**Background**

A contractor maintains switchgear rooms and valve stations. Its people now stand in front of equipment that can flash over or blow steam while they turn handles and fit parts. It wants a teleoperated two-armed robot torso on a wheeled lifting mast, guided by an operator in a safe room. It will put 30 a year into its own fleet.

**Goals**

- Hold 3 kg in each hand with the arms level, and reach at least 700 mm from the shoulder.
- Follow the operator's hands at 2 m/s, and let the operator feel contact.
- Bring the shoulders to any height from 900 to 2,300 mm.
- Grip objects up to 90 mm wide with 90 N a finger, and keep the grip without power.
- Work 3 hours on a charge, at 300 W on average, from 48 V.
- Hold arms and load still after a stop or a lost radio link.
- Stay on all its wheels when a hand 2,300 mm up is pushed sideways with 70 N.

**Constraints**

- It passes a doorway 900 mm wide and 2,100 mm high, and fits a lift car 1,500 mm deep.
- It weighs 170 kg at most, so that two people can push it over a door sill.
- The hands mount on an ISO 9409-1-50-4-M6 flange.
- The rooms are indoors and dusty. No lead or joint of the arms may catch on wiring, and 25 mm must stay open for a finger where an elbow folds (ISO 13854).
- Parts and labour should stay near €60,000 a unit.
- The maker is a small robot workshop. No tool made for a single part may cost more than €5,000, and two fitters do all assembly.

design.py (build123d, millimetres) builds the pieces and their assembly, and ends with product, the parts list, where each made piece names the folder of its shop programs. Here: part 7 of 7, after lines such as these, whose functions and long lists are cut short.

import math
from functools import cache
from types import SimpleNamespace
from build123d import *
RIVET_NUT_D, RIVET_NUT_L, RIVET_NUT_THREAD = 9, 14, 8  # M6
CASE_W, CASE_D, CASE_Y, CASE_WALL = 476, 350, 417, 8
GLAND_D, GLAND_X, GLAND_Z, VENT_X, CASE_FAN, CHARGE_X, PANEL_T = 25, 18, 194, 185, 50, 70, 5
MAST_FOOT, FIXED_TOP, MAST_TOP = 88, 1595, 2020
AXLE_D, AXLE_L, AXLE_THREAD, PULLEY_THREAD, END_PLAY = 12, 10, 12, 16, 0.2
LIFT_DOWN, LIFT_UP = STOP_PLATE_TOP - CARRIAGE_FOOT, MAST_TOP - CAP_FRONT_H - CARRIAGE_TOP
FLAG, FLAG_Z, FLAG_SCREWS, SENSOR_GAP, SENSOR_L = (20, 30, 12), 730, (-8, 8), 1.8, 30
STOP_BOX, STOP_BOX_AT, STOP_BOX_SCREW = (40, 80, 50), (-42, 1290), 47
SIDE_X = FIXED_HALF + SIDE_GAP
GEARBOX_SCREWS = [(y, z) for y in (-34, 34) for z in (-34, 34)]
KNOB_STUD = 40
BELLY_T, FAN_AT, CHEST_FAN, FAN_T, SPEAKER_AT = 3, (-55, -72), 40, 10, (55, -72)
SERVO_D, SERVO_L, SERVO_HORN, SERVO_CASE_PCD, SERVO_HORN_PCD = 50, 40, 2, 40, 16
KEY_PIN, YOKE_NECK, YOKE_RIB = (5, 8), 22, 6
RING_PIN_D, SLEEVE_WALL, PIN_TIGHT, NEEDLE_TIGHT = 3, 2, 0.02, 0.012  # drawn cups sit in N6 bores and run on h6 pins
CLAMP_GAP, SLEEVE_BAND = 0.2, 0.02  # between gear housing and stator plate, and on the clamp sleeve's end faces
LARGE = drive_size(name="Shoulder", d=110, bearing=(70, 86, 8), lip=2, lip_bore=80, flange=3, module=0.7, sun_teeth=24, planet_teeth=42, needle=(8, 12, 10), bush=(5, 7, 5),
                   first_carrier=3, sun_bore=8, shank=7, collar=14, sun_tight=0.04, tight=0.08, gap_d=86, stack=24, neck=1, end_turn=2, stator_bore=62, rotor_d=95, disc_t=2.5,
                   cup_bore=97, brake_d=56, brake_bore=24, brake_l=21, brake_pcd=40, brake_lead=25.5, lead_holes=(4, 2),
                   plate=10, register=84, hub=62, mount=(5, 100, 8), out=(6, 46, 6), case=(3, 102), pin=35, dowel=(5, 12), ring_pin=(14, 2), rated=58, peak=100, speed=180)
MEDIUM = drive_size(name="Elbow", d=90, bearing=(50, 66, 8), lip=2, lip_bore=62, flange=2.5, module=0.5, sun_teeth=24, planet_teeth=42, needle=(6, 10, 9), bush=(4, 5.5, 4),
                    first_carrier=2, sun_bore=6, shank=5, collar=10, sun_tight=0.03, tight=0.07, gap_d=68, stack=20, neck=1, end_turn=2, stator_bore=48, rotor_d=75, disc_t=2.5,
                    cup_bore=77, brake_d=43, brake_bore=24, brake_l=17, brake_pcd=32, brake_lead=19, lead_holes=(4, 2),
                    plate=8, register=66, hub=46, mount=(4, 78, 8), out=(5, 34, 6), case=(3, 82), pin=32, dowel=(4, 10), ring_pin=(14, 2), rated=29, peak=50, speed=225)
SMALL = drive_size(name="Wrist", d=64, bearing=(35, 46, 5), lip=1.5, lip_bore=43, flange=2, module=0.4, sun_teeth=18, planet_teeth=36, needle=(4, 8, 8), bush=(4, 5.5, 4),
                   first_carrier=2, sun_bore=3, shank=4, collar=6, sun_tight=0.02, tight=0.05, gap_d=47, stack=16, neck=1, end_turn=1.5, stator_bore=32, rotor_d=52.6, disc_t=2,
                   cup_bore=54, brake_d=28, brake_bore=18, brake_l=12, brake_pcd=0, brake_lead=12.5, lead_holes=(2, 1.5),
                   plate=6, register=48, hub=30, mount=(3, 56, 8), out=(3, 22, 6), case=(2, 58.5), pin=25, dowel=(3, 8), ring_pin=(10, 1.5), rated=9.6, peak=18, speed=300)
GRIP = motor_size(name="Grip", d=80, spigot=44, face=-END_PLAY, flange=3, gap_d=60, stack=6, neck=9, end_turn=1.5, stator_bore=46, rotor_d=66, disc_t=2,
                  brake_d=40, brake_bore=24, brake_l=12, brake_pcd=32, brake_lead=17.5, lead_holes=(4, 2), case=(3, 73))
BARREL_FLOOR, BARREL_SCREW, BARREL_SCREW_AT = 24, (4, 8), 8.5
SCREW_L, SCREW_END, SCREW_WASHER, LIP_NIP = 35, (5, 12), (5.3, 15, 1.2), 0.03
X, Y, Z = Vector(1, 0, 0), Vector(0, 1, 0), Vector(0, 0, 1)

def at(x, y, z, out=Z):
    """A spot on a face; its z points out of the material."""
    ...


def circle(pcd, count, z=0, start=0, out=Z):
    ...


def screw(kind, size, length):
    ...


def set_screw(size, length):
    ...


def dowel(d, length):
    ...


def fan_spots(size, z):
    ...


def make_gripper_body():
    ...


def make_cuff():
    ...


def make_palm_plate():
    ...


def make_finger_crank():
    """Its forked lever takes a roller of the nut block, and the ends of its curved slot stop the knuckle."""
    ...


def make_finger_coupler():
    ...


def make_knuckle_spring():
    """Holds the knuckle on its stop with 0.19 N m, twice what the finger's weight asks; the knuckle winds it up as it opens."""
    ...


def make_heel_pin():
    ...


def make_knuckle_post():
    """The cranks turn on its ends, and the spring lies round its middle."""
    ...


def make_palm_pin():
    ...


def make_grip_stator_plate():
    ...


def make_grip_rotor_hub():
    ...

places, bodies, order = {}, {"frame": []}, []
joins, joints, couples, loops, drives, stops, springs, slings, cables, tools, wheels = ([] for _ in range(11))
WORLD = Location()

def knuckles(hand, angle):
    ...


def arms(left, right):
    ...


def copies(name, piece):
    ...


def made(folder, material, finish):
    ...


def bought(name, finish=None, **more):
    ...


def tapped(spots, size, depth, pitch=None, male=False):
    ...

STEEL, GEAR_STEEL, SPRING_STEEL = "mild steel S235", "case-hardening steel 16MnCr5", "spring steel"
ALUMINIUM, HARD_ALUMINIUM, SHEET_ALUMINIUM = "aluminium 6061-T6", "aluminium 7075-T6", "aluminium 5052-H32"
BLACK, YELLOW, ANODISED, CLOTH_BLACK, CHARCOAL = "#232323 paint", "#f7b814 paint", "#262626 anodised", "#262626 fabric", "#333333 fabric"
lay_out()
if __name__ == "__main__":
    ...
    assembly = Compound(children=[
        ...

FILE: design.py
        *copies("Heel pin", make_heel_pin()),  # Heel pin
        *copies("Knuckle post", make_knuckle_post()),  # Knuckle post
        *copies("Finger crank", make_finger_crank()),  # Finger crank
        *copies("Finger coupler", make_finger_coupler()),  # Finger coupler
        *copies("Knuckle spring", make_knuckle_spring()),  # Knuckle spring
        *copies("Palm pin", make_palm_pin()),  # Palm pin
        *copies("Palm plate", make_palm_plate()),  # Palm plate
        *copies("Gripper body", make_gripper_body()),  # Gripper body
        *copies("Grip rotor hub", make_grip_rotor_hub()),  # Grip rotor hub
        *copies("Grip stator plate", make_grip_stator_plate()),  # Grip stator plate
        *copies("Cuff", make_cuff()),  # Cuff
        *copies("Button screw M3x10", screw("Button", 3, 10)),  # Button screw M3x10
        *copies("Button screw M3x16", screw("Button", 3, 16)),  # Button screw M3x16
        *copies("Button screw M4x8", screw("Button", 4, 8)),  # Button screw M4x8
        *copies("Black button screw M4x8", screw("Button", 4, 8)),  # Black button screw M4x8
        *copies("Button screw M4x10", screw("Button", 4, 10)),  # Button screw M4x10
        *copies("Button screw M5x6", screw("Button", 5, 6)),  # Button screw M5x6
        *copies("Button screw M5x12", screw("Button", 5, 12)),  # Button screw M5x12
        *copies("Button screw M5x16", screw("Button", 5, 16)),  # Button screw M5x16
        *copies("Button screw M6x10", screw("Button", 6, 10)),  # Button screw M6x10
        *copies("Button screw M6x20", screw("Button", 6, 20)),  # Button screw M6x20
        *copies("Button screw M6x25", screw("Button", 6, 25)),  # Button screw M6x25
        *copies("Button screw M8x16", screw("Button", 8, 16)),  # Button screw M8x16
        *copies("Button screw M8x20", screw("Button", 8, 20)),  # Button screw M8x20
        *copies("Button screw M8x25", screw("Button", 8, 25)),  # Button screw M8x25
        *copies("Button screw M8x30", screw("Button", 8, 30)),  # Button screw M8x30
        *copies("Cap screw M2x5", screw("Cap", 2, 5)),  # Cap screw M2x5
        *copies("Cap screw M2x6", screw("Cap", 2, 6)),  # Cap screw M2x6
        *copies("Cap screw M2x20", screw("Cap", 2, 20)),  # Cap screw M2x20
        *copies("Cap screw M2.5x5", screw("Cap", 2.5, 5)),  # Cap screw M2.5x5
        *copies("Cap screw M3x8", screw("Cap", 3, 8)),  # Cap screw M3x8
        *copies("Cap screw M3x10", screw("Cap", 3, 10)),  # Cap screw M3x10
        *copies("Cap screw M3x12", screw("Cap", 3, 12)),  # Cap screw M3x12
        *copies("Cap screw M3x16", screw("Cap", 3, 16)),  # Cap screw M3x16
        *copies("Cap screw M3x30", screw("Cap", 3, 30)),  # Cap screw M3x30
        *copies("Cap screw M4x10", screw("Cap", 4, 10)),  # Cap screw M4x10
        *copies("Cap screw M4x12", screw("Cap", 4, 12)),  # Cap screw M4x12
        *copies("Cap screw M4x35", screw("Cap", 4, 35)),  # Cap screw M4x35
        *copies("Cap screw M5x12", screw("Cap", 5, 12)),  # Cap screw M5x12
        *copies("Cap screw M5x16", screw("Cap", 5, 16)),  # Cap screw M5x16
        *copies("Cap screw M5x35", screw("Cap", 5, 35)),  # Cap screw M5x35
        *copies("Cap screw M6x16", screw("Cap", 6, 16)),  # Cap screw M6x16
        *copies("Cap screw M8x20", screw("Cap", 8, 20)),  # Cap screw M8x20
        *copies("Cap screw M8x30", screw("Cap", 8, 30)),  # Cap screw M8x30
        *copies("Cap screw M8x35", screw("Cap", 8, 35)),  # Cap screw M8x35
        *copies("Cap screw M10x20", screw("Cap", 10, 20)),  # Cap screw M10x20
        *copies("Cap screw M10x30", screw("Cap", 10, 30)),  # Cap screw M10x30
        *copies("Cap screw M12x40", screw("Cap", 12, 40)),  # Cap screw M12x40
        *copies("Countersunk screw M3x16", screw("Countersunk", 3, 16)),  # Countersunk screw M3x16
        *copies("Countersunk screw M3x6", screw("Countersunk", 3, 6)),  # Countersunk screw M3x6
        *copies("Countersunk screw M3x12", screw("Countersunk", 3, 12)),  # Countersunk screw M3x12
        *copies("Countersunk screw M4x8", screw("Countersunk", 4, 8)),  # Countersunk screw M4x8
        *copies("Countersunk screw M4x12", screw("Countersunk", 4, 12)),  # Countersunk screw M4x12
        *copies("Countersunk screw M4x16", screw("Countersunk", 4, 16)),  # Countersunk screw M4x16
        *copies("Countersunk screw M4x25", screw("Countersunk", 4, 25)),  # Countersunk screw M4x25
        *copies("Countersunk screw M5x16", screw("Countersunk", 5, 16)),  # Countersunk screw M5x16
        *copies("Countersunk screw M6x16", screw("Countersunk", 6, 16)),  # Countersunk screw M6x16
        *copies("Countersunk screw M6x20", screw("Countersunk", 6, 20)),  # Countersunk screw M6x20
        *copies("Countersunk screw M10x25", screw("Countersunk", 10, 25)),  # Countersunk screw M10x25
        *copies("Set screw M4x8", set_screw(*BARREL_SCREW)),  # Set screw M4x8
        *copies("Dowel 3x8", dowel(3, 8)),  # Dowel 3x8
        *copies("Dowel 3x10", dowel(3, 10)),  # Dowel 3x10
        *copies("Dowel 3x14", dowel(3, 14)),  # Dowel 3x14
        *copies("Dowel 5x8", dowel(*KEY_PIN)),  # Dowel 5x8
        *copies("Dowel 4x10", dowel(4, 10)),  # Dowel 4x10
        *copies("Dowel 5x12", dowel(5, 12)),  # Dowel 5x12
        *copies("Dowel 5x16", dowel(5, 16)),  # Dowel 5x16
        *copies("Dowel 6x10", dowel(6, 10)),  # Dowel 6x10
        *copies("Dowel 6x12", dowel(6, 12)),  # Dowel 6x12
        *copies("Dowel 6x32", dowel(6, 32)),  # Dowel 6x32
        *copies("Dowel 6x40", dowel(6, 40)),  # Dowel 6x40
    ])

    product = {
        "name": "Teleoperated two-armed robot torso on a wheeled lifting mast",
        "yearly": 30,
        "pieces": {
            "Arm sleeve panel shoulder A": made("arm_sleeve_panel_shoulder_a", "fabric", CHARCOAL),
            "Arm sleeve panel shoulder B": made("arm_sleeve_panel_shoulder_b", "fabric", CHARCOAL),
            "Arm sleeve panel wrist A": made("arm_sleeve_panel_wrist_a", "fabric", CHARCOAL),
            "Arm sleeve panel wrist B": made("arm_sleeve_panel_wrist_b", "fabric", CHARCOAL),
            "Arm sleeve panel elbow A": made("arm_sleeve_panel_elbow_a", "fabric", CHARCOAL),
            "Arm sleeve panel elbow B": made("arm_sleeve_panel_elbow_b", "fabric", CHARCOAL),
            "Sleeve hem": made("sleeve_hem", "fabric", CHARCOAL),
            "Cloth gaiter panel": made("cloth_gaiter_panel", "fabric", CLOTH_BLACK),
            "Cross tube": made("cross_tube", STEEL, BLACK),
            "Mast pad": made("mast_pad", STEEL, BLACK),
            "Leg": made("leg", STEEL, BLACK),
            "Leg end plate": made("leg_end_plate", STEEL, BLACK),
            "Rear rail": made("rear_rail", STEEL, BLACK),
            "Caster pad": made("caster_pad", STEEL, BLACK),
            "Rear caster pad": made("rear_caster_pad", STEEL, BLACK),
            "Leg nose": made("leg_nose", STEEL, YELLOW),
            "Fixed section": made("fixed_section", "aluminium 6063-T6", ANODISED),
            "Mast foot plate": made("mast_foot_plate", STEEL, BLACK),
            "Strut bracket": made("strut_bracket", STEEL, YELLOW),
            "Upright foot": made("upright_foot", STEEL, YELLOW),
            "Upright": made("upright", STEEL, YELLOW),
            "Brace bracket": made("brace_bracket", STEEL, YELLOW),
            "Lug base": made("lug_base", STEEL, YELLOW),
            "Short strut cheek": made("short_strut_cheek", STEEL, YELLOW),
            "Short strut": made("short_strut", STEEL, BLACK),
            "Strut eye": made("strut_eye", STEEL, "zinc steel"),
            "Yellow strut eye": made("yellow_strut_eye", STEEL, YELLOW),
            "Long strut cheek": made("long_strut_cheek", STEEL, YELLOW),
            "Long strut": made("long_strut", STEEL, BLACK),
            "Mast stop": made("mast_stop", ALUMINIUM, "aluminium"),
            "Moving section": made("moving_section", "aluminium 6063-T6", ANODISED),
            "Mast roller": made("mast_roller", "acetal (POM)", "black plastic"),
            "Foot nut bar": made("foot_nut_bar", ALUMINIUM, "aluminium"),
            "Rope pulley": made("rope_pulley", ALUMINIUM, ANODISED),
            "Stop plate": made("stop_plate", ALUMINIUM, ANODISED),
            "Wear tab": made("wear_tab", STEEL, BLACK),
            "Pulley block": made("pulley_block", ALUMINIUM, "aluminium"),
            "Chain block": made("chain_block", ALUMINIUM, "aluminium"),
            "Chain bar": made("chain_bar", ALUMINIUM, ANODISED),
            "Lane cover": made("lane_cover", "PA12", "black plastic"),
            "Switch flag": made("switch_flag", STEEL, "zinc steel"),
            "Rope keeper": made("rope_keeper", ALUMINIUM, "aluminium"),
            "Head pulley": made("head_pulley", ALUMINIUM, ANODISED),
            "Carriage": made("carriage", "aluminium 6063-T6", ANODISED),
            "Pulley plate": made("pulley_plate", STEEL, BLACK),
            "Carriage tab": made("carriage_tab", ALUMINIUM, "aluminium"),
            "Top nut bar": made("top_nut_bar", ALUMINIUM, "aluminium"),
            "Rope anchor": made("rope_anchor", ALUMINIUM, "aluminium"),
            "Mast cap": made("mast_cap", STEEL, BLACK),
            "Side plate": made("side_plate", STEEL, YELLOW),
            "Ledge": made("ledge", STEEL, YELLOW),
            "Ledge gusset": made("ledge_gusset", STEEL, YELLOW),
            "Doubler": made("doubler", STEEL, YELLOW),
            "Winch drum": made("winch_drum", ALUMINIUM, "aluminium"),
            "Winch shaft": made("winch_shaft", "steel C45", "blackened steel"),
            "Bearing flange": made("bearing_flange", ALUMINIUM, ANODISED),
            "Winch guard": made("winch_guard", SHEET_ALUMINIUM, BLACK),
            "Rope guard": made("rope_guard", SHEET_ALUMINIUM, BLACK),
            "Deck": made("deck", STEEL, YELLOW),
            "Handle rail": made("handle_rail", STEEL, YELLOW),
            "Tray": made("tray", ALUMINIUM, "aluminium"),
            "Adapter plate": made("adapter_plate", ALUMINIUM, ANODISED),
            "Corner block": made("corner_block", ALUMINIUM, ANODISED),
            "Chest back plate": made("chest_back_plate", ALUMINIUM, ANODISED),
            "Distribution board": made("distribution_board", "FR4", "green plastic"),
            "Left shoulder plate": made("left_shoulder_plate", ALUMINIUM, ANODISED),
            "Shoulder gear housing": made("shoulder_gear_housing", ALUMINIUM, ANODISED),
            "Shoulder planet carrier": made("shoulder_planet_carrier", HARD_ALUMINIUM, "aluminium"),
            "Shoulder ring gear": made("shoulder_ring_gear", "alloy steel 42CrMo4", "steel"),
            "Shoulder planet gear": made("shoulder_planet_gear", GEAR_STEEL, "steel"),
            "Shoulder first planet": made("shoulder_first_planet", GEAR_STEEL, "steel"),
            "Shoulder first carrier": made("shoulder_first_carrier", GEAR_STEEL, "steel"),
            "Shoulder output sun": made("shoulder_output_sun", GEAR_STEEL, "steel"),
            "Shoulder carrier washer": made("shoulder_carrier_washer", SPRING_STEEL, "steel"),
            "Shoulder thrust washer": made("shoulder_thrust_washer", SPRING_STEEL, "steel"),
            "Shoulder stator plate": made("shoulder_stator_plate", ALUMINIUM, "aluminium"),
            "Shoulder rotor hub": made("shoulder_rotor_hub", HARD_ALUMINIUM, "aluminium"),
            "Shoulder sun gear": made("shoulder_sun_gear", GEAR_STEEL, "steel"),
            "Shoulder motor cup": made("shoulder_motor_cup", ALUMINIUM, ANODISED),
            "Driver board": made("driver_board", "FR4", "green plastic"),
            "Board thermal pad": made("board_thermal_pad", "silicone", "grey rubber"),
            "Shoulder clamp sleeve": made("shoulder_clamp_sleeve", HARD_ALUMINIUM, "aluminium"),
            "Shoulder collar": made("shoulder_collar", "PA12", BLACK),
            "Right shoulder plate": made("right_shoulder_plate", ALUMINIUM, ANODISED),
            "Neck deck": made("neck_deck", ALUMINIUM, "aluminium"),
            "Chest front plate": made("chest_front_plate", ALUMINIUM, ANODISED),
            "Belly cover": made("belly_cover", "PA12", BLACK),
            "Chest cover": made("chest_cover", "PA12", YELLOW),
            "Chest inset": made("chest_inset", "PA12", BLACK),
            "Knob stem": made("knob_stem", ALUMINIUM, ANODISED),
            "Corner bracket": made("corner_bracket", STEEL, YELLOW),
            "Neck yoke": made("neck_yoke", HARD_ALUMINIUM, ANODISED),
            "Face plate": made("face_plate", "PA12", BLACK),
            "Camera bar": made("camera_bar", ALUMINIUM, "aluminium"),
            "Eye ring": made("eye_ring", "PA12", "#d8d8d8 paint"),
            "Head shell": made("head_shell", "PA12", BLACK),
            "Shoulder yoke": made("shoulder_yoke", HARD_ALUMINIUM, "aluminium"),
            "Upper arm tube": made("upper_arm_tube", ALUMINIUM, "aluminium"),
            "Elbow gear housing": made("elbow_gear_housing", ALUMINIUM, ANODISED),
            "Elbow planet carrier": made("elbow_planet_carrier", HARD_ALUMINIUM, "aluminium"),
            "Elbow ring gear": made("elbow_ring_gear", "alloy steel 42CrMo4", "steel"),
            "Elbow planet gear": made("elbow_planet_gear", GEAR_STEEL, "steel"),
            "Elbow first planet": made("elbow_first_planet", GEAR_STEEL, "steel"),
            "Elbow first carrier": made("elbow_first_carrier", GEAR_STEEL, "steel"),
            "Elbow output sun": made("elbow_output_sun", GEAR_STEEL, "steel"),
            "Elbow carrier washer": made("elbow_carrier_washer", SPRING_STEEL, "steel"),
            "Elbow thrust washer": made("elbow_thrust_washer", SPRING_STEEL, "steel"),
            "Elbow stator plate": made("elbow_stator_plate", ALUMINIUM, "aluminium"),
            "Elbow rotor hub": made("elbow_rotor_hub", HARD_ALUMINIUM, "aluminium"),
            "Elbow sun gear": made("elbow_sun_gear", GEAR_STEEL, "steel"),
            "Elbow motor cup": made("elbow_motor_cup", ALUMINIUM, ANODISED),
            "Elbow clamp sleeve": made("elbow_clamp_sleeve", HARD_ALUMINIUM, "aluminium"),
            "Shoulder bracket": made("shoulder_bracket", HARD_ALUMINIUM, "aluminium"),
            "Upper pinch guard": made("upper_pinch_guard", "PA12", "black plastic"),
            "Elbow yoke": made("elbow_yoke", HARD_ALUMINIUM, "aluminium"),
            "Forearm tube": made("forearm_tube", ALUMINIUM, "aluminium"),
            "Wrist gear housing": made("wrist_gear_housing", ALUMINIUM, ANODISED),
            "Wrist planet carrier": made("wrist_planet_carrier", HARD_ALUMINIUM, "aluminium"),
            "Wrist ring gear": made("wrist_ring_gear", "alloy steel 42CrMo4", "steel"),
            "Wrist planet gear": made("wrist_planet_gear", GEAR_STEEL, "steel"),
            "Wrist first planet": made("wrist_first_planet", GEAR_STEEL, "steel"),
            "Wrist first carrier": made("wrist_first_carrier", GEAR_STEEL, "steel"),
            "Wrist output sun": made("wrist_output_sun", GEAR_STEEL, "steel"),
            "Wrist carrier washer": made("wrist_carrier_washer", SPRING_STEEL, "steel"),
            "Wrist thrust washer": made("wrist_thrust_washer", SPRING_STEEL, "steel"),
            "Wrist stator plate": made("wrist_stator_plate", ALUMINIUM, "aluminium"),
            "Wrist rotor hub": made("wrist_rotor_hub", HARD_ALUMINIUM, "aluminium"),
            "Wrist sun gear": made("wrist_sun_gear", GEAR_STEEL, "steel"),
            "Wrist motor cup": made("wrist_motor_cup", ALUMINIUM, ANODISED),
            "Wrist clamp sleeve": made("wrist_clamp_sleeve", HARD_ALUMINIUM, "aluminium"),
            "Elbow bracket": made("elbow_bracket", HARD_ALUMINIUM, "aluminium"),
            "Forearm pinch guard": made("forearm_pinch_guard", "PA12", "black plastic"),
            "Fork base": made("fork_base", ALUMINIUM, "aluminium"),
            "Wrist gimbal": made("wrist_gimbal", HARD_ALUMINIUM, "aluminium"),
            "Driven cheek": made("driven_cheek", HARD_ALUMINIUM, "aluminium"),
            "Idle cheek": made("idle_cheek", HARD_ALUMINIUM, "aluminium"),
            "Wrist crank": made("wrist_crank", HARD_ALUMINIUM, "aluminium"),
            "Wrist rod": made("wrist_rod", "phosphor bronze", "bronze"),
            "Tool flange": made("tool_flange", HARD_ALUMINIUM, "aluminium"),
            "Gripper base": made("gripper_base", ALUMINIUM, "aluminium"),
            "Nut block": made("nut_block", HARD_ALUMINIUM, ANODISED),
            "Nut barrel": made("nut_barrel", HARD_ALUMINIUM, "#7a706a metal"),
            "Fork roller": made("fork_roller", "phosphor bronze", "bronze"),
            "Fingertip": made("fingertip", HARD_ALUMINIUM, "aluminium"),
            "Finger pad": made("finger_pad", "rubber NBR", "grey rubber"),
            "Finger link": made("finger_link", HARD_ALUMINIUM, "aluminium"),
            "Heel pin": made("heel_pin", "stainless steel 303", "stainless steel"),
            "Knuckle post": made("knuckle_post", "stainless steel 303", "stainless steel"),
            "Finger crank": made("finger_crank", HARD_ALUMINIUM, "aluminium"),
            "Finger coupler": made("finger_coupler", HARD_ALUMINIUM, "aluminium"),
            "Knuckle spring": made("knuckle_spring", SPRING_STEEL, "blackened steel"),
            "Palm pin": made("palm_pin", "stainless steel 303", "stainless steel"),
            "Palm plate": made("palm_plate", HARD_ALUMINIUM, "aluminium"),
            "Gripper body": made("gripper_body", ALUMINIUM, ANODISED),
            "Grip rotor hub": made("grip_rotor_hub", HARD_ALUMINIUM, "aluminium"),
            "Grip stator plate": made("grip_stator_plate", ALUMINIUM, "aluminium"),
            "Cuff": made("cuff", "PA12", BLACK),
            "Rivet nut": bought("knurled blind rivet nut M6, flush head, grip 3 to 4.5", "zinc steel", grams=4, material="steel", threads=tapped([Pos(0, 0, RIVET_NUT_THREAD - RIVET_NUT_L)], 6, RIVET_NUT_THREAD)),
            "Tube plug": bought("ribbed tube plug 50 x 40", "black plastic", grams=12, material="LDPE"),
            "Blanking plug": bought("ribbed blanking plug for a 12 mm hole", "black plastic", grams=0.8, material="LDPE"),
            "Front caster plate": bought("swivel caster 125 x 50, plate 105 x 80", "zinc steel", grams=520, material="steel"),
            "Front caster fork": bought("swivel caster 125 x 50, plate 105 x 80", "zinc steel", grams=480, material="steel"),
            "Front caster wheel": bought("swivel caster 125 x 50, plate 105 x 80", "black rubber", grams=750),
            "Nut M8": bought("ISO4032 M8"),
            "Rear caster plate": bought("swivel caster 100 x 40 with total-lock brake, plate 105 x 80", "zinc steel", grams=520, material="steel"),
            "Rear caster fork": bought("swivel caster 100 x 40 with total-lock brake, plate 105 x 80", "zinc steel", grams=480, material="steel"),
            "Rear caster wheel": bought("swivel caster 100 x 40 with total-lock brake, plate 105 x 80", "black rubber", grams=420),
            "Cable bush 30x5": bought("rubber cable bush 27 x 30 x 5", "black rubber", grams=0.8, material="rubber"),
            "Washer M8": bought("ISO7089 M8"),
            "Lock nut M8": bought("ISO7040 M8"),
            "Axle screw": bought("low-head shoulder screw 12 x 10, M10 x 12", "blackened steel", grams=22, material="steel", threads=tapped([WORLD], 10, AXLE_THREAD, male=True)),
            "Roller shim": bought("shim ring DIN 988, 10 x 16 x 1", "steel", grams=1, material="steel"),
            "Thin nut M10": bought("ISO4035 M10"),
            "Pulley bush": bought("wrapped steel bush with PTFE lining, ISO 3547, 12 x 14 x 8", "steel", grams=2.5, material="steel"),
            "Pulley screw": bought("low-head shoulder screw 12 x 10, M10 x 16", "blackened steel", grams=24, material="steel", threads=tapped([WORLD], 10, PULLEY_THREAD, male=True)),
            "Cable bush 24x4": bought("rubber cable bush 21 x 24 x 4", "black rubber", grams=0.5, material="rubber"),
            "Chain bracket": bought("end bracket with tie comb for energy chain 5 x 16 inside, R 15, that opens along its length", "black plastic", grams=2.2, material="PA6"),
            "Washer M4": bought("ISO7089 M4"),
            "Washer M10": bought("ISO7089 M10"),
            "Pulley sleeve": bought("hardened spacer sleeve 10 x 12 x 10", "steel", grams=3, material="steel"),
            "Rope ferrule": bought("swaged end stop 7 x 12 for wire rope 3 mm", "stainless steel", grams=3, material="steel"),
            "Stop button box": bought("slim surface box 40 x 80 x 50 with terminals, for one M22 button", "yellow plastic", grams=85, material="PC", threads=tapped([Pos(0, 0, STOP_BOX[2])], 22, 8, 1)),
            "Sensor nut": bought("thin nut M8 x 1", "zinc steel", grams=3, material="steel", threads=tapped([Pos(0, 0, 4)], 8, 4, 1)),
            "Mast limit switch": bought("inductive proximity switch M8 x 1, flush, 3 mm, 24 V", "stainless steel", grams=12, threads=tapped([Pos(0, 0, SENSOR_L)], 8, SENSOR_L, 1, True)),
            "Slack rope switch": bought("safety limit switch EN 50047 with roller lever, 24 V", "black plastic", grams=80),
            "Drum ferrule": bought("short swaged end stop for wire rope 3 mm", "stainless steel", grams=2, material="steel"),
            "Spacer washer": bought("thick washer DIN 7349 M8", "zinc steel", grams=9, material="steel"),
            "Winch gearmotor": bought("winch motor 48 V 400 W, 3000 rpm, with worm gearbox size 40, 40:1, 35 N m, hollow shaft 20, with brake 1 N m and absolute multi-turn encoder", BLACK, grams=4200, material="aluminium", threads=tapped([at(y, z, -SIDE_X, -Z) for y, z in GEARBOX_SCREWS], 6, 14)),
            "Winch output": bought("winch motor 48 V 400 W, 3000 rpm, with worm gearbox size 40, 40:1, 35 N m, hollow shaft 20, with brake 1 N m and absolute multi-turn encoder", "steel", grams=450, material="steel"),
            "Winch key": bought("parallel key DIN 6885 A 6 x 6 x 125", "steel", grams=35, material="steel"),
            "Spacer ring": bought("spacer ring 20 x 24 x 10", "steel", grams=11, material="steel"),
            "Winch bearing outer ring": bought("BEARING 6804"),
            "Winch bearing inner ring": bought("BEARING 6804"),
            "Rope coil": bought("wire rope 3 mm 7x19, black coated: the turns on the drum", "blackened steel", grams=120, material="steel"),
            "Case": bought("ribbed equipment case 476 x 350 x 222", "#262626 plastic", grams=4300, material="HDPE", threads=tapped([at(s * GLAND_X, -CASE_D / 2, GLAND_Z, -Y) for s in (-3, -1, 1, 3)], GLAND_D, CASE_WALL, 1.5)),
            "Cable gland": bought("cable gland M25 x 1.5, with a round or slotted seal", "black plastic", grams=18, material="PA6", threads=tapped([WORLD], GLAND_D, 8, 1.5, True)),
            "Battery": bought("LiFePO4 battery 48 V 20 Ah, 15 cells, 50 A, with BMS protection and thermistor", "#2c4a78 plastic", grams=9500),
            "Computer": bought("fanless computer 12 V 60 W with three CAN FD ports", "aluminium", grams=1400),
            "Ethernet switch": bought("Ethernet switch, 5 ports, 12 V 4 W", "grey plastic", grams=250),
            "Radio": bought("data radio 5 GHz 12 V 10 W with stop contact", "grey plastic", grams=250),
            "Safety relay": bought("two-channel safety relay 24 V, with instant contacts and contacts delayed 0.5 s", "yellow plastic", grams=200),
            "Contactor": bought("DC contactor 100 A with precharge, coil 24 V", "black plastic", grams=300),
            "Converter 24 V": bought("DC converter 48 V to 24 V 2 A", "aluminium", grams=130),
            "Converter 12 V": bought("DC converter 48 V to 12 V 10 A", "aluminium", grams=160),
            "Main fuse": bought("fuse 40 A 58 V in its holder", "black plastic", grams=50),
            "Winch driver": bought("servo driver 48 V 20 A with brake output, CAN", "aluminium", grams=150),
            "Brake chopper": bought("brake chopper 57 V with 200 W resistor and bus terminals", "aluminium", grams=350),
            "Fuse block": bought("fuse block 58 V with blade fuses 30 A, 15 A and 5 A", "black plastic", grams=70),
            "Case fan": bought("fan 50 x 10, 12 V 2 W, with M3 inserts", "black plastic", grams=22, threads=tapped(fan_spots(CASE_FAN, FAN_T), 3, FAN_T)),
            "Charging socket": bought("charging socket 54 V 10 A with fuse and cap, M22", "black plastic", grams=35, threads=tapped([WORLD], 22, 14, 1, True)),
            "Panel nut M22": bought("panel nut M22 x 1", "zinc steel", grams=7, material="steel", threads=tapped([Pos(0, 0, 4)], 22, 4, 1)),
            "Case lid": bought("lid of the ribbed equipment case", "#262626 plastic", grams=1400, material="HDPE"),
            "Emergency stop button": bought("emergency stop button 22 mm, two NC contacts", "red plastic", grams=60, threads=tapped([WORLD], 22, 14, 1, True)),
            "Isolator": bought("battery isolator switch 48 V 100 A", "red plastic", grams=90, threads=tapped([WORLD], 22, 14, 1, True)),
            "Antenna": bought("stub antenna 5 GHz, M16", "black plastic", grams=60, threads=tapped([WORLD], 16, 14, 1.5, True)),
            "Panel nut M16": bought("panel nut M16 x 1.5", "zinc steel", grams=5, material="steel", threads=tapped([Pos(0, 0, 4)], 16, 4, 1.5)),
            "Lashing strap": bought("webbing strap 15 mm with cam buckle", "black fabric", grams=60, material="fabric"),
            "Rubber buffer": bought("rubber buffer 22 x 28 with M6 stud", "black rubber", grams=18, threads=tapped([WORLD], 6, 7, male=True)),
            "Rubber pad": bought("FOOT 12x4"),
            "Board spacer": bought("spacer 3.2 x 6 x 8", "aluminium", grams=0.5, material="aluminium"),
            "Shoulder bearing outer ring": bought("crossed roller bearing RA7008 UU, 70 x 86 x 8", "steel", grams=64, material="steel"),
            "Shoulder bearing inner ring": bought("crossed roller bearing RA7008 UU, 70 x 86 x 8", "steel", grams=36, material="steel"),
            "Shoulder planet pin": bought("hardened and ground bearing pin 8 h6 x 35", "steel", grams=13.7, material="steel"),
            "Shoulder needle bearing": bought("drawn cup needle bearing HK0810, 8 x 12 x 10", "steel", grams=3, material="steel"),
            "First planet pin 5": bought("hardened and ground bearing roller DIN 5402, 5 x 8", "steel", grams=1.2, material="steel"),
            "First planet bush 5": bought("wrapped steel bush with PTFE lining, ISO 3547, 5 x 7 x 5", "steel", grams=0.7, material="steel"),
            "Rotor bearing outer ring": bought("double-row ball bearing 3801-2RS, 12 x 21 x 7", "steel", grams=6, material="steel"),
            "Rotor bearing inner ring": bought("double-row ball bearing 3801-2RS, 12 x 21 x 7", "steel", grams=3, material="steel"),
            "Shoulder stator": bought("frameless outer-rotor motor 95 x 24, 48 V, 6 N m rated, 13 N m peak, with thermistor", "copper", grams=455, material="steel"),
            "Shoulder rotor": bought("frameless outer-rotor motor 95 x 24, 48 V, 6 N m rated, 13 N m peak, with thermistor", "steel", grams=272, material="steel"),
            "Encoder magnet": bought("MAGNET 6x2.5"),
            "Shoulder brake": bought("spring-applied tooth brake 56 x 21, 48 V, 9 N m", "blackened steel", grams=235, material="steel", threads=tapped(circle(LARGE.brake_pcd, 3, LARGE.brake_l, 60), 3, 9)),
            "Shoulder brake hub": bought("spring-applied tooth brake 56 x 21, 48 V, 9 N m", "steel", grams=35, material="steel"),
            "Shoulder tolerance ring": bought("tolerance ring 14 x 15.5 x 10, slips at 2.8 N m", "stainless steel", grams=1, material="steel"),
            "Shoulder encoder reader": bought("absolute magnetic ring encoder, 17 bit, bore 66", "green plastic", grams=1.1),
            "Shoulder encoder scale": bought("absolute magnetic ring encoder, 17 bit, bore 66", "blackened steel", grams=7.5, material="steel"),
            "Cable bush 24x10": bought("rubber cable bush 21 x 24 x 10", "black rubber", grams=1.3, material="rubber"),
            "Split cable bush 16x2": bought("split rubber cable bush 8 x 16 x 2", "black rubber", grams=0.4, material="rubber"),
            "Split cable bush 16x10": bought("split rubber cable bush 8 x 16 x 10", "black rubber", grams=1.8, material="rubber"),
            "Neck servo": bought("planetary servo actuator 50 x 40, 48 V, 10:1, 2 N m rated, 5 N m peak, with encoder and CAN driver", ANODISED, grams=230, material="aluminium", threads=tapped(circle(SERVO_CASE_PCD, 4, 0, 45, -Z), 3, 8)),
            "Neck servo output": bought("planetary servo actuator 50 x 40, 48 V, 10:1, 2 N m rated, 5 N m peak, with encoder and CAN driver", "steel", grams=30, material="steel", threads=tapped(circle(SERVO_HORN_PCD, 4, SERVO_L + SERVO_HORN, 45), 3, 7)),
            "Fan": bought("fan 40 x 10, 48 V 2 W, with M3 inserts", "black plastic", grams=18, threads=tapped(fan_spots(CHEST_FAN, FAN_T), 3, FAN_T)),
            "Speaker": bought("speaker 36 mm, 4 ohm 3 W", "black plastic", grams=20),
            "Ball knob": bought("ball knob 32 mm with steel stud M6 x 40", "black plastic", grams=32, threads=tapped([WORLD], 6, KNOB_STUD, male=True)),
            "Washer M12": bought("ISO7089 M12"),
            "Camera": bought("global-shutter camera 34 x 34 with M12 lens, 5 V 1.5 W", "#0c0c10 plastic", grams=25),
            "Microphone": bought("microphone capsule 9.7 mm", "aluminium", grams=1),
            "Tapping screw": bought("TAPPING 2.9x9.5"),
            "Elbow bearing outer ring": bought("crossed roller bearing RA5008 UU, 50 x 66 x 8", "steel", grams=52, material="steel"),
            "Elbow bearing inner ring": bought("crossed roller bearing RA5008 UU, 50 x 66 x 8", "steel", grams=28, material="steel"),
            "Elbow planet pin": bought("hardened and ground bearing pin 6 h6 x 32", "steel", grams=7, material="steel"),
            "Elbow needle bearing": bought("drawn cup needle bearing HK0609, 6 x 10 x 9", "steel", grams=2, material="steel"),
            "First planet pin 4": bought("hardened and ground bearing roller DIN 5402, 4 x 6", "steel", grams=0.6, material="steel"),
            "First planet bush 4": bought("wrapped steel bush with PTFE lining, ISO 3547, 4 x 5.5 x 4", "steel", grams=0.3, material="steel"),
            "Elbow stator": bought("frameless outer-rotor motor 75 x 20, 48 V, 3 N m rated, 6.6 N m peak, with thermistor", "copper", grams=252, material="steel"),
            "Elbow rotor": bought("frameless outer-rotor motor 75 x 20, 48 V, 3 N m rated, 6.6 N m peak, with thermistor", "steel", grams=137, material="steel"),
            "Elbow brake": bought("spring-applied tooth brake 43 x 17, 48 V, 4.5 N m", "blackened steel", grams=100, material="steel", threads=tapped(circle(MEDIUM.brake_pcd, 3, MEDIUM.brake_l, 60), 3, 9)),
            "Elbow brake hub": bought("spring-applied tooth brake 43 x 17, 48 V, 4.5 N m", "steel", grams=25, material="steel"),
            "Elbow tolerance ring": bought("light tolerance ring 14 x 15.5 x 10, slips at 1.4 N m", "stainless steel", grams=0.7, material="steel"),
            "Elbow encoder reader": bought("absolute magnetic ring encoder, 17 bit, bore 50", "green plastic", grams=1),
            "Elbow encoder scale": bought("absolute magnetic ring encoder, 17 bit, bore 50", "blackened steel", grams=5.7, material="steel"),
            "Wrist bearing outer ring": bought("crossed roller bearing CRBT355A, 35 x 46 x 5", "steel", grams=15, material="steel"),
            "Wrist bearing inner ring": bought("crossed roller bearing CRBT355A, 35 x 46 x 5", "steel", grams=8, material="steel"),
            "Wrist planet pin": bought("hardened and ground bearing pin 4 h6 x 25", "steel", grams=2.4, material="steel"),
            "Wrist needle bearing": bought("drawn cup needle bearing HK0408, 4 x 8 x 8", "steel", grams=1.6, material="steel"),
            "Wrist stator": bought("frameless outer-rotor motor 53 x 16, bore 32, 48 V, 0.8 N m rated, 1.8 N m peak, with thermistor", "copper", grams=100, material="steel"),
            "Wrist rotor": bought("frameless outer-rotor motor 53 x 16, bore 32, 48 V, 0.8 N m rated, 1.8 N m peak, with thermistor", "steel", grams=60, material="steel"),
            "Wrist brake": bought("spring-applied tooth brake 28 x 12, 48 V, 0.6 N m", "blackened steel", grams=26, material="steel"),
            "Wrist brake hub": bought("spring-applied tooth brake 28 x 12, 48 V, 0.6 N m", "steel", grams=7, material="steel"),
            "Wrist tolerance ring": bought("light tolerance ring 14 x 15.5 x 10, slips at 0.45 N m", "stainless steel", grams=0.7, material="steel"),
            "Wrist encoder reader": bought("absolute magnetic ring encoder, 17 bit, bore 34", "green plastic", grams=0.8),
            "Wrist encoder scale": bought("absolute magnetic ring encoder, 17 bit, bore 34", "blackened steel", grams=3.9, material="steel"),
            "Trunnion bearing outer ring": bought("BEARING 696"),
            "Trunnion bearing inner ring": bought("BEARING 696"),
            "Shim ring": bought("shim ring 6 x 8 x 1", "steel", grams=0.2, material="steel"),
            "Stop buffer": bought("polyurethane tube 5 x 7, cut to 6", "black rubber", grams=0.15, material="TPU"),
            "Rod pin": bought("low-head shoulder screw 6 x 8, M5, thread lock", "blackened steel", grams=4, material="steel", threads=tapped([WORLD], 5, 5, male=True)),
            "Ball nut": bought("miniature ball screw 8 x 2, round nut with dowel hole, end turned to M5", "blackened steel", grams=13, material="steel"),
            "Ball screw": bought("miniature ball screw 8 x 2, round nut with dowel hole, end turned to M5", "steel", grams=15, material="steel", threads=tapped([WORLD], *SCREW_END, male=True)),
            "Fork pin": bought("hardened and ground dowel pin ISO 8734, 4 m6 x 40", "steel", grams=3.9, material="steel"),
            "Knuckle stop pin": bought("hardened and ground dowel pin ISO 8734, 4 m6 x 50", "steel", grams=4.9, material="steel"),
            "Ball screw washer": bought("hardened washer ISO 7093, 5.3 x 15 x 1.2", "steel", grams=1.4, material="steel"),
            "Grip stator": bought("frameless outer-rotor motor 66 x 6, 48 V, 0.6 N m rated, 1.3 N m peak, with thermistor", "copper", grams=48, material="steel"),
            "Grip rotor": bought("frameless outer-rotor motor 66 x 6, 48 V, 0.6 N m rated, 1.3 N m peak, with thermistor", "steel", grams=38, material="steel"),
            "Grip brake": bought("spring-applied friction brake 40 x 12, 48 V, 0.4 N m", "blackened steel", grams=58, material="steel", threads=tapped(circle(GRIP.brake_pcd, 3, GRIP.brake_l, 60), 3, 9)),
            "Grip brake hub": bought("spring-applied friction brake 40 x 12, 48 V, 0.4 N m", "steel", grams=25, material="steel"),
            "Button screw M3x10": bought("ISO7380 M3x10", "zinc steel"),
            "Button screw M3x16": bought("ISO7380 M3x16", "zinc steel"),
            "Button screw M4x8": bought("ISO7380 M4x8", "zinc steel"),
            "Black button screw M4x8": bought("ISO7380 M4x8", "blackened steel"),
            "Button screw M4x10": bought("ISO7380 M4x10", "zinc steel"),
            "Button screw M5x6": bought("ISO7380 M5x6", "zinc steel"),
            "Button screw M5x12": bought("ISO7380 M5x12", "zinc steel"),
            "Button screw M5x16": bought("ISO7380 M5x16", "zinc steel"),
            "Button screw M6x10": bought("ISO7380 M6x10", "zinc steel"),
            "Button screw M6x20": bought("ISO7380 M6x20", "zinc steel"),
            "Button screw M6x25": bought("ISO7380 M6x25", "zinc steel"),
            "Button screw M8x16": bought("ISO7380 M8x16", "zinc steel"),
            "Button screw M8x20": bought("ISO7380 M8x20", "zinc steel"),
            "Button screw M8x25": bought("ISO7380 M8x25", "zinc steel"),

            "Button screw M8x30": bought("ISO7380 M8x30", "zinc steel"),
            "Cap screw M2x5": bought("ISO4762 M2x5", "zinc steel"),
            "Cap screw M2x6": bought("ISO4762 M2x6", "zinc steel"),
            "Cap screw M2x20": bought("ISO4762 M2x20", "zinc steel"),
            "Cap screw M2.5x5": bought("ISO4762 M2.5x5", "zinc steel"),
            "Cap screw M3x8": bought("ISO4762 M3x8", "zinc steel"),
            "Cap screw M3x10": bought("ISO4762 M3x10", "zinc steel"),
            "Cap screw M3x12": bought("ISO4762 M3x12", "zinc steel"),
            "Cap screw M3x16": bought("ISO4762 M3x16", "zinc steel"),
            "Cap screw M3x30": bought("ISO4762 M3x30", "zinc steel"),
            "Cap screw M4x10": bought("ISO4762 M4x10", "zinc steel"),
            "Cap screw M4x12": bought("ISO4762 M4x12", "zinc steel"),
            "Cap screw M4x35": bought("ISO4762 M4x35", "zinc steel"),
            "Cap screw M5x12": bought("ISO4762 M5x12", "zinc steel"),
            "Cap screw M5x16": bought("ISO4762 M5x16", "zinc steel"),
            "Cap screw M5x35": bought("ISO4762 M5x35", "zinc steel"),
            "Cap screw M6x16": bought("ISO4762 M6x16", "zinc steel"),
            "Cap screw M8x20": bought("ISO4762 M8x20", "zinc steel"),
            "Cap screw M8x30": bought("ISO4762 M8x30", "zinc steel"),
            "Cap screw M8x35": bought("ISO4762 M8x35", "zinc steel"),
            "Cap screw M10x20": bought("ISO4762 M10x20", "zinc steel"),
            "Cap screw M10x30": bought("ISO4762 M10x30", "zinc steel"),
            "Cap screw M12x40": bought("ISO4762 M12x40", "zinc steel"),
            "Countersunk screw M3x16": bought("ISO10642 M3x16"),
            "Countersunk screw M3x6": bought("ISO10642 M3x6"),
            "Countersunk screw M3x12": bought("ISO10642 M3x12"),
            "Countersunk screw M4x8": bought("ISO10642 M4x8"),
            "Countersunk screw M4x12": bought("ISO10642 M4x12"),
            "Countersunk screw M4x16": bought("ISO10642 M4x16"),
            "Countersunk screw M4x25": bought("ISO10642 M4x25"),
            "Countersunk screw M5x16": bought("ISO10642 M5x16"),
            "Countersunk screw M6x16": bought("ISO10642 M6x16"),
            "Countersunk screw M6x20": bought("ISO10642 M6x20"),
            "Countersunk screw M10x25": bought("ISO10642 M10x25"),
            "Set screw M4x8": bought("ISO4026 M4x8"),
            "Dowel 3x8": bought("ISO2338 3x8"),
            "Dowel 3x10": bought("ISO2338 3x10"),
            "Dowel 3x14": bought("ISO2338 3x14"),
            "Dowel 5x8": bought("ISO2338 5x8"),
            "Dowel 4x10": bought("ISO2338 4x10"),
            "Dowel 5x12": bought("ISO2338 5x12"),
            "Dowel 5x16": bought("ISO2338 5x16"),
            "Dowel 6x10": bought("ISO2338 6x10"),
            "Dowel 6x12": bought("ISO2338 6x12"),
            "Dowel 6x32": bought("ISO2338 6x32"),
            "Dowel 6x40": bought("ISO2338 6x40"),
        },
        "bodies": bodies,
        "joins": joins,
        "joints": joints,
        "stops": stops,
        "loops": loops,
        "springs": springs,
        "couples": couples,
        "drives": drives,
        "tools": tools,
        "slings": slings,
        "tolerances": {f"{d.name} clamp sleeve": {"features": [{"at": [d.hub / 2 + SLEEVE_WALL / 2, 0, z], "place": SLEEVE_BAND} for z in (-d.lip, d.link_z)]}
                       for d in (LARGE, MEDIUM, SMALL)},
        "rolls": {"along": [0, -1, 0], "wheels": wheels},
        # 48 V: battery of 15 cells (54 V on charge) with its own protection, 40 A main fuse, isolator, two contactors in series (with precharge)
        #   and brake chopper (57 V), in 6 mm2. The fuse block feeds the winch driver (15 A; gearmotor, its brake and encoder) and the power
        #   harness to the chest (30 A, two cores of 2 mm2 a pole). The charging socket goes to the battery's fused charging port.
        # The distribution board has a blade fuse for each arm's lead of 48 V and CAN (15 A, two contacts a pole) and for the two neck servos (3 A),
        #   and feeds fan and speaker. A shoulder and the elbow at peak torque and full speed draw 14 A; the computer holds each arm's sum to 15 A.
        # Each of the 16 driver boards switches its own motor, reads the rotor's magnet and the winding's thermistor, lifts the brake, holds the
        #   current to its joint's peak torque and passes the lead on. In the arms it also reads the output encoder. A gripper finds its zero with the fingers closed.
        #   Each arm's bus is CAN FD, 1 Mbit/s with data at 5 Mbit/s, on which its eight boards, each timed by a crystal, are set and read at 1 kHz.
        # 24 V, 2 A: converter ahead of the contactors (5 A fuse); safety relay, contactor coils and the mast's three switches. Either stop button (two
        #   channels) or the radio's stop contact opens the relay. Its instant contact has the computer ramp all drives down, and after 0.5 s it drops
        #   both contactors (stop category 1). The brakes of the winch, of all fourteen arm joints and of the grippers close, and nothing sinks.
        # The winch driver stops lowering on the slack-rope switch and raising on the upper limit switch. Its absolute encoder and the home switch give
        #   the height of each stage, and it creeps at 15 mm/s into every stop. The hands' side force is held to 200 N m over their height.
        # 12 V, 10 A: converter on the same fuse; computer, switch, radio and case fan. The data harness has three CAN pairs, one for sound, and two
        #   micro-coaxial camera links, one of which carries the microphone. Those pass the distribution board by, but are drawn from its socket
        "cables": cables,
        "order": order,
        "show": [
            {"move": {"roll": 150, "lift": LIFT_UP}, "seconds": 3},
            {"move": {"mast": 100, "neck yaw": -20, "neck pitch": 15}, "seconds": 0.8},
            {"move": arms((12, 8, 15, -16, 15, -10, -15), (-22, 4, -10, -12, -20, 10, -20)), "seconds": 0.4},
            {"move": {"left grip": -7, "right grip": -7, **knuckles("left", 25), **knuckles("right", 0)}, "seconds": 0.6},
            {"move": {"right forearm twist": 30}, "seconds": 0.3},
        ],
        "spec": {"grams": 134000, "size": [None, None, MAST_TOP], "volts": 48, "watts": 300, "run_hours": 3},
    }
